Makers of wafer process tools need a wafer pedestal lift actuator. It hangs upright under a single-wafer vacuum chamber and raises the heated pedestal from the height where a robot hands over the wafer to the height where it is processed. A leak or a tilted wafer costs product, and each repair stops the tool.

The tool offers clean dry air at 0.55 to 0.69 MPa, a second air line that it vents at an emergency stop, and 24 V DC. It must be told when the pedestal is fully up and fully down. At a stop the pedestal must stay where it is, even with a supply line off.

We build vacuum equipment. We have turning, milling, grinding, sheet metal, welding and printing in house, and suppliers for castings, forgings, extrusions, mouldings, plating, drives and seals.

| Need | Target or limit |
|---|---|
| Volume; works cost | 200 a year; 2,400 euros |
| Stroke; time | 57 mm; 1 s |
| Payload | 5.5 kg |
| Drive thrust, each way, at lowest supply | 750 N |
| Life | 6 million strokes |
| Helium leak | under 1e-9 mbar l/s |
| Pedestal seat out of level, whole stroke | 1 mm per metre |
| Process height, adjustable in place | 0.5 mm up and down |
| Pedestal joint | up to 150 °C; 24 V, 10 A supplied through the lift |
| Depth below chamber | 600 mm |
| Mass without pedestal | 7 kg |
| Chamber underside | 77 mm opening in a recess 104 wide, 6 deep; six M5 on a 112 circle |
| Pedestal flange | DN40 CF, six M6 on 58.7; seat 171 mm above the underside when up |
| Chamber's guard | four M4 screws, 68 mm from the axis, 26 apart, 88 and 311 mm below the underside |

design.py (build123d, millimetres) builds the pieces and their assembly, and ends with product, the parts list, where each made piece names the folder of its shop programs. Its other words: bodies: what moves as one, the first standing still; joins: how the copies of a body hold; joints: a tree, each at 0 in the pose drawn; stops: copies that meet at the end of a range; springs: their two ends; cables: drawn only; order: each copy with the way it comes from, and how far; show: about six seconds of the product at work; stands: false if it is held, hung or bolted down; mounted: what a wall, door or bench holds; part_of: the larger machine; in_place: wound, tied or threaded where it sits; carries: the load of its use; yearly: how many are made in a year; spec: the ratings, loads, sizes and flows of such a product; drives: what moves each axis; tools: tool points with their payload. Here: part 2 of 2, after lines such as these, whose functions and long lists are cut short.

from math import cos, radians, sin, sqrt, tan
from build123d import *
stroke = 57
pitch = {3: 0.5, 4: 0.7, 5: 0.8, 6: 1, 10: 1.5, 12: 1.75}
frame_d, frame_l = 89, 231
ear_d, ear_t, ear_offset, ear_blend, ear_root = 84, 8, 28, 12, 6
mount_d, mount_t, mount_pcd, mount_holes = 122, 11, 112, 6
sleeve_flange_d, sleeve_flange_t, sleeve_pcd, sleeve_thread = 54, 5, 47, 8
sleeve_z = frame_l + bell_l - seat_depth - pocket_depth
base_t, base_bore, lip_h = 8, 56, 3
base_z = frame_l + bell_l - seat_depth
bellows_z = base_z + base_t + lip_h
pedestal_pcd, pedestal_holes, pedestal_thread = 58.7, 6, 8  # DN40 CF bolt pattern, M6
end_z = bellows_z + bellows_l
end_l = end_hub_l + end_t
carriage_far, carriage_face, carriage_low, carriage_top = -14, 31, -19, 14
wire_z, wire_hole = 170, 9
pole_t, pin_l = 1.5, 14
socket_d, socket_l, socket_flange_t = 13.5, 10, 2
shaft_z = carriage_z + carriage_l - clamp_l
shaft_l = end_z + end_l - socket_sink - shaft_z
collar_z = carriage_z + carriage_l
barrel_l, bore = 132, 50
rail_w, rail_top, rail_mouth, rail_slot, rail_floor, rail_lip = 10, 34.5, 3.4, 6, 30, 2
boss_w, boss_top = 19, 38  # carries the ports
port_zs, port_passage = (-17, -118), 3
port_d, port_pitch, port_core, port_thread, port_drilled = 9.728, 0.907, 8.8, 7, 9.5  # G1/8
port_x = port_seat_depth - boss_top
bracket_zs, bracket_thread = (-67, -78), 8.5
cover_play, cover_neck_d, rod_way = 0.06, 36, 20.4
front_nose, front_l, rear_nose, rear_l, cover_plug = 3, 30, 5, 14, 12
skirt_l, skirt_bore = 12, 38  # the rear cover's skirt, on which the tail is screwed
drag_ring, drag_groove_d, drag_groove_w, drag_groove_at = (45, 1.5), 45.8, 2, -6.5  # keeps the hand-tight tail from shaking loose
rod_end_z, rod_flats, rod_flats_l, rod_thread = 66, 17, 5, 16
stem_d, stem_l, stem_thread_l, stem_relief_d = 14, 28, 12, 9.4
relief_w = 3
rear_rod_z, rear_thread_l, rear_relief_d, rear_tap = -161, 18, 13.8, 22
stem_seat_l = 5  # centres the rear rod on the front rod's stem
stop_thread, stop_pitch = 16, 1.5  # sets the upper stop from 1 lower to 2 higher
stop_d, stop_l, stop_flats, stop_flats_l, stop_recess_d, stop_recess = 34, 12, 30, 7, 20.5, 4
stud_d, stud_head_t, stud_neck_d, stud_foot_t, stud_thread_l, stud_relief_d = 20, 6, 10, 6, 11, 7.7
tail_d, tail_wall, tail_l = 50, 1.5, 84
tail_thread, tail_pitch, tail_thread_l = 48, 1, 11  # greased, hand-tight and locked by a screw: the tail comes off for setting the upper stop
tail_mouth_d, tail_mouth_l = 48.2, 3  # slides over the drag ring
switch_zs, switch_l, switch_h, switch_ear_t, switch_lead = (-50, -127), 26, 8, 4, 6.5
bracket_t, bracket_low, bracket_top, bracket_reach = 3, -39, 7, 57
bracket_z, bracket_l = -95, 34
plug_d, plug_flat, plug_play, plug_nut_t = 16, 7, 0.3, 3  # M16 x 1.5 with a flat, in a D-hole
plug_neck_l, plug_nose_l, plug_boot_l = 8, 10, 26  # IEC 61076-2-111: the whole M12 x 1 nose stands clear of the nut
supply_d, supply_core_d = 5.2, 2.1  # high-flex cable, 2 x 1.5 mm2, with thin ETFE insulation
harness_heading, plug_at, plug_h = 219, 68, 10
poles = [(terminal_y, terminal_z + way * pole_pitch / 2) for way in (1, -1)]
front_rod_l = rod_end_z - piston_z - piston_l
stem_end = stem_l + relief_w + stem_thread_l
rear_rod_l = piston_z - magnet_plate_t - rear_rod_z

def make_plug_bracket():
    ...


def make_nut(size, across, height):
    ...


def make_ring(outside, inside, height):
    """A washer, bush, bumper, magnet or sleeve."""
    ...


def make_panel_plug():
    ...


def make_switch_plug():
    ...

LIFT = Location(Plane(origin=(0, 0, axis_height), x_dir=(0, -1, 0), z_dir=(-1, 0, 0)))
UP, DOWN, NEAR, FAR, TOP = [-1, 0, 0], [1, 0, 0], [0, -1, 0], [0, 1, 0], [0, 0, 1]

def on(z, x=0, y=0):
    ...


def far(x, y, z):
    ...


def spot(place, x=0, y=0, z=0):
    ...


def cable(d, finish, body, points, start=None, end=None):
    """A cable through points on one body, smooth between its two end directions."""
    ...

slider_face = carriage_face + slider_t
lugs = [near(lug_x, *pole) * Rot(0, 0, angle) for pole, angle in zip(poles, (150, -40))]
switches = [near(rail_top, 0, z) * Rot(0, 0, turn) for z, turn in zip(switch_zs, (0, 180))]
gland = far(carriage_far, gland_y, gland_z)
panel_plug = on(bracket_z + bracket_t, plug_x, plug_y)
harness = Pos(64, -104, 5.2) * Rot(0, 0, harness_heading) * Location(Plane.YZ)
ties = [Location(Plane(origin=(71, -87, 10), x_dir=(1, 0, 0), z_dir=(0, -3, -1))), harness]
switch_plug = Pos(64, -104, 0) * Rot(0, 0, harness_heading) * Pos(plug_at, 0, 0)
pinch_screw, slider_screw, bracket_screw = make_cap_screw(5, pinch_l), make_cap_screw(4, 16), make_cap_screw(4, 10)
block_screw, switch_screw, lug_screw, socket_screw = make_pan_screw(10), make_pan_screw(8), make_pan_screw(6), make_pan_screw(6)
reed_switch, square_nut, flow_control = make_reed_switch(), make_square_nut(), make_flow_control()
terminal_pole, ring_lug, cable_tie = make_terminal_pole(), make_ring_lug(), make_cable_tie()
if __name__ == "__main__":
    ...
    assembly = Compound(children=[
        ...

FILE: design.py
        *[far(port_x, 0, z) * Rot(0, 0, 180) * flow_control for z in port_zs],  # Flow control
        *[place * reed_switch for place in switches],  # Reed switch
        *[place * Pos(0, 0, -rail_lip) * square_nut for place in switches],  # Rail nut
        *[place * Pos(0, 0, switch_ear_t) * switch_screw for place in switches],  # Switch screw
        on(bracket_z, -boss_top) * make_plug_bracket(),  # Plug bracket-1
        *[far(-boss_top - bracket_t, 0, z) * bracket_screw for z in bracket_zs],  # Bracket screw
        panel_plug * make_panel_plug(),  # Supply plug-1
        panel_plug * Pos(0, 0, -bracket_t - plug_nut_t) * Rot(0, 0, 30) * make_nut(plug_d, 19, plug_nut_t),  # Plug nut-1
        switch_plug * make_switch_plug(),  # Switch plug-1
        *[place * cable_tie for place in ties],  # Cable tie
        harness * Pos(0, -1.5, 39) * make_ring(7.4, 6.8, 14),  # Marker sleeve-1
        harness * Pos(0, -1.5, 53) * make_ring(7.4, 6.6, 4),  # Boot-1
    ])


def made(folder, material, finish, **more):
    return {"folder": folder, "material": material, "finish": finish, **more}


def bought(name, finish="stainless steel", **more):
    return {"bought": name, "finish": finish, **more}


def thread(male, d, lead, start, end):
    return {"male": male, "d": d, "pitch": lead, "from": [0, 0, start], "to": [0, 0, end]}


def copies(name, count):
    return [f"{name}-{k + 1}" for k in range(count)]


def put(names, way, travel):
    return {"put": [names] if isinstance(names, str) else names, "from": way, "travel": travel}


def switch_leads(switch, side, to_tie, loop):
    """A switch's lead goes through both ties, once round the loop and through them again; its two cores go on to the plug."""
    over, under = ([spot(tie, 1.7 * side, 1.7 * level) for tie in ties] for level in (1, -1))
    ends = [spot(harness, 1.65 * side, -1.5, z) for z in (20, 39, 57)]
    lead = cable(3.2, "light grey plastic", "frame", [spot(switch, -switch_lead, 0, switch_h + 2), *to_tie, *over, *loop, *under, *ends], start=NEAR)
    along = spot(Rot(0, 0, harness_heading), 1)
    cores = [cable(1.1, colour, "frame", [spot(harness, side * x, -1.5, 57), spot(switch_plug, 2, side * y, plug_h / 2)], along, along) for colour, x, y in (("brown plastic", 1, 1.95), ("blue plastic", 2.3, 5.85))]
    return [lead, *cores]


def pedestal_lead(colour, y, outside, lug):
    """From the socket down the shaft, out of its end, round in the well, and up the channel to the slider's hole."""
    way = [(-2, collar_z), (-2, shaft_z + 8), (-2, shaft_z - 2), (1, shaft_z - 9.5), (8.5, shaft_z - 12.5), (16, shaft_z - 9.5), (19, shaft_z - 1), (22.5, wire_z - 3.5), (carriage_face, wire_z), (slider_face - 2, wire_z)]
    inside = [spot(LIFT, 0, 1.5 * y, shaft_z + shaft_l - socket_l), *[spot(LIFT, x, y, z) for x, z in way]]
    mouth = spot(lug, 14, 0, 2.7)
    return cable(2.6, colour, "lift", [*inside, *[spot(LIFT, *p) for p in outside], mouth], DOWN, Vector(spot(lug, 0, 0, 2.7)) - Vector(mouth))


aluminium, anodised = "aluminium 6061-T6", "aluminium"
product = {
    "name": "Wafer pedestal lift actuator",
    "yearly": 200,
    "pieces": {
        "Frame": made("frame", aluminium, anodised),
        "Bell mount": made("bell_mount", aluminium, anodised),
        "Guide sleeve": made("guide_sleeve", aluminium, anodised),
        "Bellows flange": made("bellows_flange", "stainless steel 316", "stainless steel"),
        "End flange": made("end_flange", "stainless steel 316", "stainless steel"),
        "Lift shaft": made("lift_shaft", "stainless steel 316", "stainless steel"),
        "Safety collar": made("safety_collar", aluminium, "nickel"),
        "Carriage": made("carriage", aluminium, anodised),
        "Slider": made("slider", "acetal (POM)", "white plastic"),
        "Joint stud": made("joint_stud", "stainless steel 303", "stainless steel", threads=[thread(True, 10, pitch[10], -relief_w, -relief_w - stud_thread_l)]),
        "Barrel": made("barrel", "aluminium 6063-T6", anodised),
        "Front cover": made("front_cover", aluminium, anodised),
        "Rear cover": made("rear_cover", aluminium, anodised, threads=[thread(True, tail_thread, tail_pitch, -skirt_l, drag_groove_at)]),
        "Piston": made("piston", aluminium, anodised),
        "Magnet plate": made("magnet_plate", "aluminium 5052-H32", "aluminium"),
        "Front rod": made("front_rod", "steel C45", "chrome", threads=[thread(True, 12, pitch[12], -stem_l - relief_w, -stem_end), thread(False, 10, pitch[10], front_rod_l, front_rod_l - rod_thread)]),
        "Rear rod": made("rear_rod", "steel C45", "chrome", threads=[thread(False, 12, pitch[12], rear_rod_l - stem_seat_l, rear_rod_l - rear_tap), thread(True, stop_thread, stop_pitch, 0, rear_thread_l)]),
        "Stop collar": made("stop_collar", "stainless steel 303", "stainless steel", threads=[thread(False, stop_thread, stop_pitch, 0, stop_l - stop_recess)]),
        "Rear plate": made("rear_plate", "stainless steel 304", "stainless steel"),
        "Tail tube": made("tail_tube", "stainless steel 304", "chrome", threads=[thread(False, tail_thread, tail_pitch, tail_l - tail_mouth_l, tail_l - tail_thread_l)]),  # mirror polished, as the cap is, not plated
        "Tail cap": made("tail_cap", "stainless steel 304", "chrome"),
        "Plug bracket": made("plug_bracket", "aluminium 5052-H32", anodised),
        # Each capsule (3.7 N/mm, 67 long) squirms at 3.5 bar inside, or 2.6 if it is a quarter softer; a diaphragm moves 0.3 a stroke.
        "Bellows": bought("edge-welded bellows AM350, 63.5 x 44, 2 x 48 convolutions, 1.85 N/mm, 129 free, with 316L weld cuffs and PTFE-lined guide ring, helium tested, 7 million strokes of 57", material="stainless steel", grams=470),
        "Guide bearing": bought("PTFE-lined linear plain bearing 20 x 32 x 42", "dark grey plastic", material="aluminium", grams=55),
        "Circlip": bought("DIN 472 internal circlip 32 x 1.2", material="stainless spring steel 301", flexible=True),
        "Chamber O-ring": bought("ORING 80x3.5", "black rubber", material="rubber FKM"),
        "Pedestal socket": bought("keyed two-pole flanged PEEK socket with PTFE leads, 24 V 10 A, 250 C", "#b9a98a plastic", material="PEEK", grams=8),
        "Snap ring": bought("internal snap ring SB 55, 56.2 x 1.5", material="stainless spring steel 301", flexible=True),
        "Front bush": bought("wrapped bronze bush 20 x 23 x 20", "bronze", material="phosphor bronze"),
        "Rear bush": bought("wrapped bronze bush 20 x 23 x 10", "bronze", material="phosphor bronze"),
        "Cover O-ring": bought("ORING 46.5x2", "black rubber", material="rubber NBR"),
        "Rod O-ring": bought("ORING 19.5x2.5", "black rubber", material="rubber NBR"),
        "Piston O-ring": bought("ORING 44.5x3", "black rubber", material="rubber NBR"),
        "Stem O-ring": bought("ORING 11.3x1.5", "black rubber", material="rubber NBR"),
        "Drag ring": bought("ORING 45x1.5", "black rubber", material="rubber NBR"),
        "Wear band": bought("split PTFE piston guide ring 50 x 46 x 5.8", "brown plastic", material="PTFE", flexible=True),
        "Magnet": bought("bonded NdFeB ring magnet 48 x 36 x 5", "dark grey plastic", material="neodymium", grams=24),
        "Bumper": bought("urethane bumper washer for a 20 mm rod, 34 x 2", "yellow rubber", material="TPU"),
        "Flow control": bought("meter-out flow control with pilot-operated check valve and hand bleed, elbow, G1/8 for 6 mm tube, 4 mm pilot", "nickel", material="brass", grams=35, threads=[thread(True, port_d, port_pitch, 0, -5.5)]),
        "Reed switch": bought("rail-mounted cylinder reed switch 24 V 40 mA", "black plastic", material="PBT-GF30", grams=6),
        "Rail nut": bought("DIN 562 square nut M3", material="stainless steel", threads=[thread(False, 3, pitch[3], 0, -1.8)]),
        "Switch plug": bought("four-way latching plug 24 V", "#8f1a12 plastic", material="PA6", grams=6),
        "Cable tie": bought("cable tie 2.5 mm", "black plastic", material="PA6", flexible=True),
        "Marker sleeve": bought("heat-shrink cable marker sleeve", "white plastic", material="HDPE", flexible=True),
        "Boot": bought("heat-shrink cable boot", "black plastic", material="HDPE", flexible=True),
        "Terminal block": bought("two-pole feed-through terminal block 24 V 15 A", "white plastic", material="PBT-GF30"),
        "Terminal pole": bought("two-pole feed-through terminal block 24 V 15 A", "nickel", material="brass", threads=[thread(False, 3, pitch[3], pole_t, pole_t - 7)]),
        "Red lug": bought("insulated ring lug M3, 1.5 mm2", "#d9694f plastic", material="copper", grams=1),
        "Black lug": bought("insulated ring lug M3, 1.5 mm2", "#20243a plastic", material="copper", grams=1),
        "Grommet": bought("flanged rubber grommet sleeve 9 x 8", "black rubber", material="rubber EPDM"),
        "Cable gland": bought("GLAND M12", "black plastic", material="PA6"),
        "Supply plug": bought("M12 keyed panel plug with bend guard, M16 neck, two-pole, 24 V 12 A", "nickel", material="brass", grams=24, threads=[thread(True, plug_d, 1.5, 0, -plug_neck_l)]),
        "Plug nut": bought("panel nut M16 x 1.5, 19 x 3", "nickel", material="brass", threads=[thread(False, plug_d, 1.5, 0, plug_nut_t)]),
        "Dowel": bought("ISO2338 3x10"),
        "Tie bolt": bought("ISO4762 M6x150"),
        "Tie washer": bought("ISO7089 M6"),
        "Bell screw": bought("ISO4762 M6x25"),
        "Sleeve screw": bought("ISO4762 M3x12"),
        "Flange screw": bought("ISO7045 M3x10"),
        "Socket screw": bought("ISO7045 M3x6"),
        "Collar screw": bought("ISO4026 M6x35"),
        "Earth washer": bought("ISO7089 M6"),
        "Earth nut": bought("ISO4032 M6"),
        "Pinch screw": bought("ISO4762 M5x25"),
        "Key screw": bought("ISO4026 M5x10"),
        "Slider screw": bought("ISO4762 M4x16"),
        "Slider washer": bought("ISO7089 M4"),
        "Terminal block screw": bought("ISO7045 M3x10"),
        "Lug screw": bought("ISO7045 M3x6"),
        "Tail screw": bought("ISO7045 M3x6"),
        "Switch screw": bought("ISO7045 M3x8"),
        "Bracket screw": bought("ISO4762 M4x10"),
        "Lock nut": bought("ISO4035 M16x1.5"),
    },
    "bodies": {
        "frame": ["Frame-1"],
        "lift": [  # rods and carriage count as one, though the floating joint between them has 0.1 of end play and 1 sideways
            "End flange-1", "Lift shaft-1", "Pedestal socket-1", *copies("Socket screw", 2),
            "Safety collar-1", "Collar screw-1", *copies("Earth washer", 2), *copies("Earth nut", 2),
            "Carriage-1", *copies("Pinch screw", 2), "Key screw-1", "Dowel-4", "Slider-1", *copies("Slider washer", 4), *copies("Slider screw", 4),
            "Grommet-1", "Terminal block-1", *copies("Terminal pole", 2), *copies("Terminal block screw", 2), "Red lug-1", "Black lug-1", *copies("Lug screw", 2), "Cable gland-1",
            "Joint stud-1", "Front rod-1", "Stem O-ring-1", "Piston-1", "Piston O-ring-1", "Wear band-1", "Magnet-1", "Magnet plate-1",
            "Rear rod-1", *copies("Bumper", 3), "Stop collar-1", "Lock nut-1",
        ],
    },
    "joins": [  # the rods' M12, the joint stud, and the collar and key screws also have threadlocker
        ["Lift shaft-1", "End flange-1", "weld"],  # a light laser seam round the shaft's end locks the shrink fit, which alone holds the flange square
        ["Bellows-1", "Bellows flange-1", "weld"],  # laser, lip to lip, vacuum-tight; its other cuff is welded so to the end flange, and stands under springs
        ["Tail cap-1", "Tail tube-1", "weld"],  # TIG, polished flush
        ["Dowel-1", "Frame-1", "press"], ["Dowel-2", "Frame-1", "press"], ["Dowel-3", "Bell mount-1", "press"], ["Dowel-4", "Carriage-1", "press"],
        ["Front bush-1", "Front cover-1", "press"], ["Rear bush-1", "Rear cover-1", "press"],
        *[[clip, "Guide sleeve-1", "snap"] for clip in copies("Circlip", 2)],
        *[[ring, "Barrel-1", "snap"] for ring in copies("Snap ring", 2)],
        ["Grommet-1", "Slider-1", "press"],
        ["Bumper-1", "Front rod-1", "press"], ["Bumper-2", "Rear rod-1", "press"], ["Bumper-3", "Rear rod-1", "press"],
        ["Chamber O-ring-1", "Bellows flange-1", "press"],  # stretched over the land
        ["Carriage-1", "Lift shaft-1", "clamp"],  # the pinch screws go in loose, and are tightened once bellows flange and slider are fast, so that the bellows has no twist
    ],
    "joints": [{"name": "lift", "type": "slide", "on": "frame", "moves": "lift", "at": spot(on(sleeve_z)), "axis": UP, "range": [-stroke, 0]}],
    "stops": [{"joint": "lift", "at": 0, "between": ["Bumper-3", "Rear cover-1"]}, {"joint": "lift", "at": -stroke, "between": ["Bumper-2", "Rear cover-1"]}],
    "springs": [{"copy": "Bellows-1", "from": ["frame", spot(on(bellows_z))], "to": ["lift", spot(on(end_z))]}],
    # 1650 mm2 of piston each way, less 55 N of seal friction: 850 N at 0.55 MPa, 1080 N at 0.69 MPa
    "drives": [{"joint": "lift", "by": ["Barrel-1", "Piston-1"], "rated": 850, "peak": 1080, "speed": 57, "brake": False}],
    "tools": [{"on": "End flange-1", "at": spot(on(end_z + end_l)), "payload_kg": 5.5}],
    # Air, 0.55 to 0.69 MPa, from the tool's five-port valve: 6 mm tubes to the two flow controls; the rear port lifts, the front port lowers.
    # Pilot air, from the tool's enable valve: 4 mm tubes hold the check valves in both ports open. Without it they shut, and the lift stays put, even with its tubes off.
    # 24 V, 40 mA each, from the tool's inputs: switch plug, grey leads, reed switches for up and down.
    # 24 V, 10 A, from the tool's pedestal supply, fused there: supply plug, black cable, terminal block, red and black lead, pedestal socket; 1.5 mm2 throughout.
    # The end flange may reach 150 C; the pedestal brings its own thermostat and thermal cut-out, in series with its load.
    # Earth: the chamber's strap goes between the washers of the collar screw, its wire to the M4 in the frame's rim.
    # The tool's stop button vents the pilot air and cuts the pedestal supply; the tool also cuts that air if the supply pressure falls.
    "cables": [
        *switch_leads(switches[0], 1, [(55, -55, 54), (71, -61, 43), (75, -73, 22)], [(52, -108, 8), (41, -103, 13), (39, -91, 19), (47, -80, 22), (64, -75, 16)]),
        *switch_leads(switches[1], -1, [(118, -57, 71), (97, -61, 60), (78, -60, 37), (70, -75, 16)], [(52, -105, 8), (44, -99, 11), (44, -88, 16), (52, -80, 17), (63, -79, 14)]),
        pedestal_lead("#6e1210 rubber", -1.7, [(45, -4, 170), (50, -12, 169), (51, -22, 164), (50, -26, 153)], lugs[0]),
        pedestal_lead("black rubber", 1.7, [(45, 1.7, 167), (49, 3, 159), (49, 10, 146), (49, 19, 133), (49, 23, 120), (49, 20, 111), (49, 12, 108)], lugs[1]),
        *[cable(supply_core_d, colour, "lift", [spot(LIFT, slider_face - pin_l, *pole), spot(gland, y, 0, -8), spot(gland, y, 0, 0)], FAR, FAR) for colour, pole, y in zip(("red plastic", "black plastic"), poles, (1.1, -1.1))],
        {"d": supply_d, "finish": "black rubber", "through": [
            ["lift", spot(gland), FAR], ["lift", spot(gland, 0, 0, 22), FAR],
            ["lift", spot(LIFT, -78, 0, 117), [0.7, 0.7, 0.1]],
            ["frame", spot(LIFT, -112, 7, 23), DOWN], ["frame", spot(LIFT, -94, -13, -22), [0.75, -0.4, -0.5]],
            ["frame", spot(panel_plug, 0, 0, plug_boot_l), DOWN], ["frame", spot(panel_plug, 0, 0, 10), DOWN],
        ]},
    ],
    "order": [
        {"group": "piston", "steps": [
            {"put": ["Piston-1"]}, put("Piston O-ring-1", UP, 15), put("Wear band-1", UP, 25), put("Magnet-1", DOWN, 10),
            {"group": "front rod", "steps": [{"put": ["Front rod-1"]}, put("Stem O-ring-1", DOWN, 35), put("Bumper-1", UP, 110)]},
            put("@front rod", UP, 45), put("Magnet plate-1", DOWN, 20), put("Rear rod-1", DOWN, 20), put("Bumper-2", DOWN, 110),
        ]},
        {"group": "front cover", "steps": [{"put": ["Front cover-1"]}, put("Front bush-1", DOWN, 25), put("Rod O-ring-1", UP, 10), put("Cover O-ring-1", DOWN, 30)]},
        {"group": "rear cover", "steps": [{"put": ["Rear cover-1"]}, put("Rear bush-1", UP, 15), put("Rod O-ring-2", DOWN, 10), put("Cover O-ring-2", UP, 15)]},
        {"group": "cylinder", "steps": [  # a closed unit, pressure-tested before it is bolted on
            {"put": ["Barrel-1"]}, put("@piston", UP, 170), put("@front cover", UP, 100), put("Snap ring-1", UP, 80), put("@rear cover", DOWN, 50), put("Snap ring-2", DOWN, 40),
            put("Bumper-3", DOWN, 30), put("Stop collar-1", DOWN, 25), put("Lock nut-1", DOWN, 15), put("Joint stud-1", UP, 20),
            put(copies("Rail nut", 2), DOWN, 90),
        ]},
        {"group": "tail", "steps": [{"put": ["Tail tube-1"]}, put("Tail cap-1", DOWN, 20)]},
        {"group": "terminals", "steps": [{"put": ["Terminal block-1", *copies("Terminal pole", 2)]}]},
        {"group": "slider", "steps": [{"put": ["Slider-1"]}, put("@terminals", NEAR, 20), put(copies("Terminal block screw", 2), NEAR, 20)]},
        {"group": "carriage", "steps": [{"put": ["Carriage-1"]}, put("Dowel-4", NEAR, 15), put("Cable gland-1", FAR, 15), put(copies("Pinch screw", 2), TOP, 35)]},
        {"group": "sleeve", "steps": [{"put": ["Guide sleeve-1"]}, put("Guide bearing-1", DOWN, 50), put("Circlip-1", DOWN, 10), put("Guide bearing-2", UP, 50), put("Circlip-2", UP, 10)]},
        {"group": "bell", "steps": [{"put": ["Bell mount-1"]}, put("Dowel-3", UP, 15), put("@sleeve", UP, 100), put(copies("Sleeve screw", 4), UP, 110)]},
        {"group": "cartridge", "steps": [  # welded in a fixture that pins the bellows flange's dowel hole and one of the end flange's M6 holes
            {"put": ["End flange-1"]}, put("Lift shaft-1", DOWN, 30), put("Bellows-1", DOWN, 320), put("Bellows flange-1", DOWN, 170),
        ]},
        {"put": ["Frame-1"]}, put("Dowel-1", DOWN, 15), put("Dowel-2", UP, 15),
        put("@cylinder", DOWN, 95), put("Rear plate-1", DOWN, 40), put(copies("Tie washer", 4), DOWN, 20), put(copies("Tie bolt", 4), DOWN, 150),
        put("@carriage", NEAR, 100), put("Safety collar-1", UP, 50),
        put("@bell", UP, 25), put(copies("Bell screw", 4), UP, 100),
        put("@cartridge", UP, 250), put(copies("Flange screw", 3), UP, 20),
        # The socket's leads, with their lugs, drop straight down the shaft into the open well, and are drawn through the slider before it goes on.
        put("Pedestal socket-1", UP, 25), put(copies("Socket screw", 2), UP, 15),
        put("@slider", NEAR, 50), put(copies("Slider washer", 4), NEAR, 10), put(copies("Slider screw", 4), NEAR, 25),
        put("Key screw-1", TOP, 45),
        put("Collar screw-1", TOP, 40), put("Earth nut-1", TOP, 20), put("Earth washer-1", TOP, 15), put("Earth washer-2", TOP, 15), put("Earth nut-2", TOP, 15),
        put("Grommet-1", NEAR, 40),
        put(["Red lug-1", "Black lug-1"], NEAR, 15), put(copies("Lug screw", 2), NEAR, 15),
        put(copies("Flow control", 2), FAR, 15),
        put("Plug bracket-1", FAR, 15), put(copies("Bracket screw", 2), FAR, 15), put("Supply plug-1", UP, 25), put("Plug nut-1", DOWN, 20),
        put(copies("Reed switch", 2), NEAR, 15), put(copies("Switch screw", 2), NEAR, 15),
        {"put": ["Marker sleeve-1"], "in_place": "threaded"}, {"put": ["Boot-1"], "in_place": "threaded"}, put("Switch plug-1", TOP, 20), {"put": copies("Cable tie", 2), "in_place": "tied"},
        put("Drag ring-1", DOWN, 30), put("@tail", DOWN, 40), put("Tail screw-1", TOP, 20), put("Chamber O-ring-1", UP, 180),
    ],
    "show": [
        {"move": {"lift": -stroke}, "seconds": 1.5}, {"move": {"lift": 0}, "seconds": 1.5},
        {"move": {"lift": -stroke}, "seconds": 1.5}, {"move": {"lift": 0}, "seconds": 1.5},
    ],
    # Vacuum draws the shaft up with 230 N; the bellows adds 80 N at the bottom and takes off 26 N at the top; the pedestal weighs 54 N.
    "carries": [{"on": ["End flange-1"], "newtons": 54, "way": DOWN}],
    "spec": {
        "size": [708, None, mount_d],
        "grams": 5500,
        "volts": 24,
        "work": [{"drive": "lift", "by": "fluid", "out": "lift", "travel": stroke, "newtons": 750, "rated": 850}],
        "loads": [{"joint": "lift", "newtons": 1130}, {"in": "Barrel-1", "bar": 6.9}, {"on": "End flange-1", "newtons": 230, "way": UP}],
        "flows": [
            *[
                {"of": "air", "bar": 6.9, "in": spot(LIFT, port_x - 9, -18, port), "out": spot(LIFT, 0, (bore + cover_neck_d) / 4, chamber), "bore": 2}
                for port, chamber in zip(port_zs, (-front_l, rear_l - barrel_l))
            ],
            {"of": "air", "in": spot(LIFT, 0, sleeve_pcd / 2, base_z + base_t / 2), "out": spot(LIFT, 0, sleeve_pcd / 2, frame_l - ear_t), "bore": 3},  # the bellows' breath
        ],
        "mates": [["Bell mount-1", f"PCD {mount_pcd}"], ["End flange-1", f"PCD {pedestal_pcd}"], ["Barrel-1", "G1/8"]],
    },
    "stands": False,
    "mounted": ["Bell mount-1"],
    "part_of": "wafer process chamber",
}
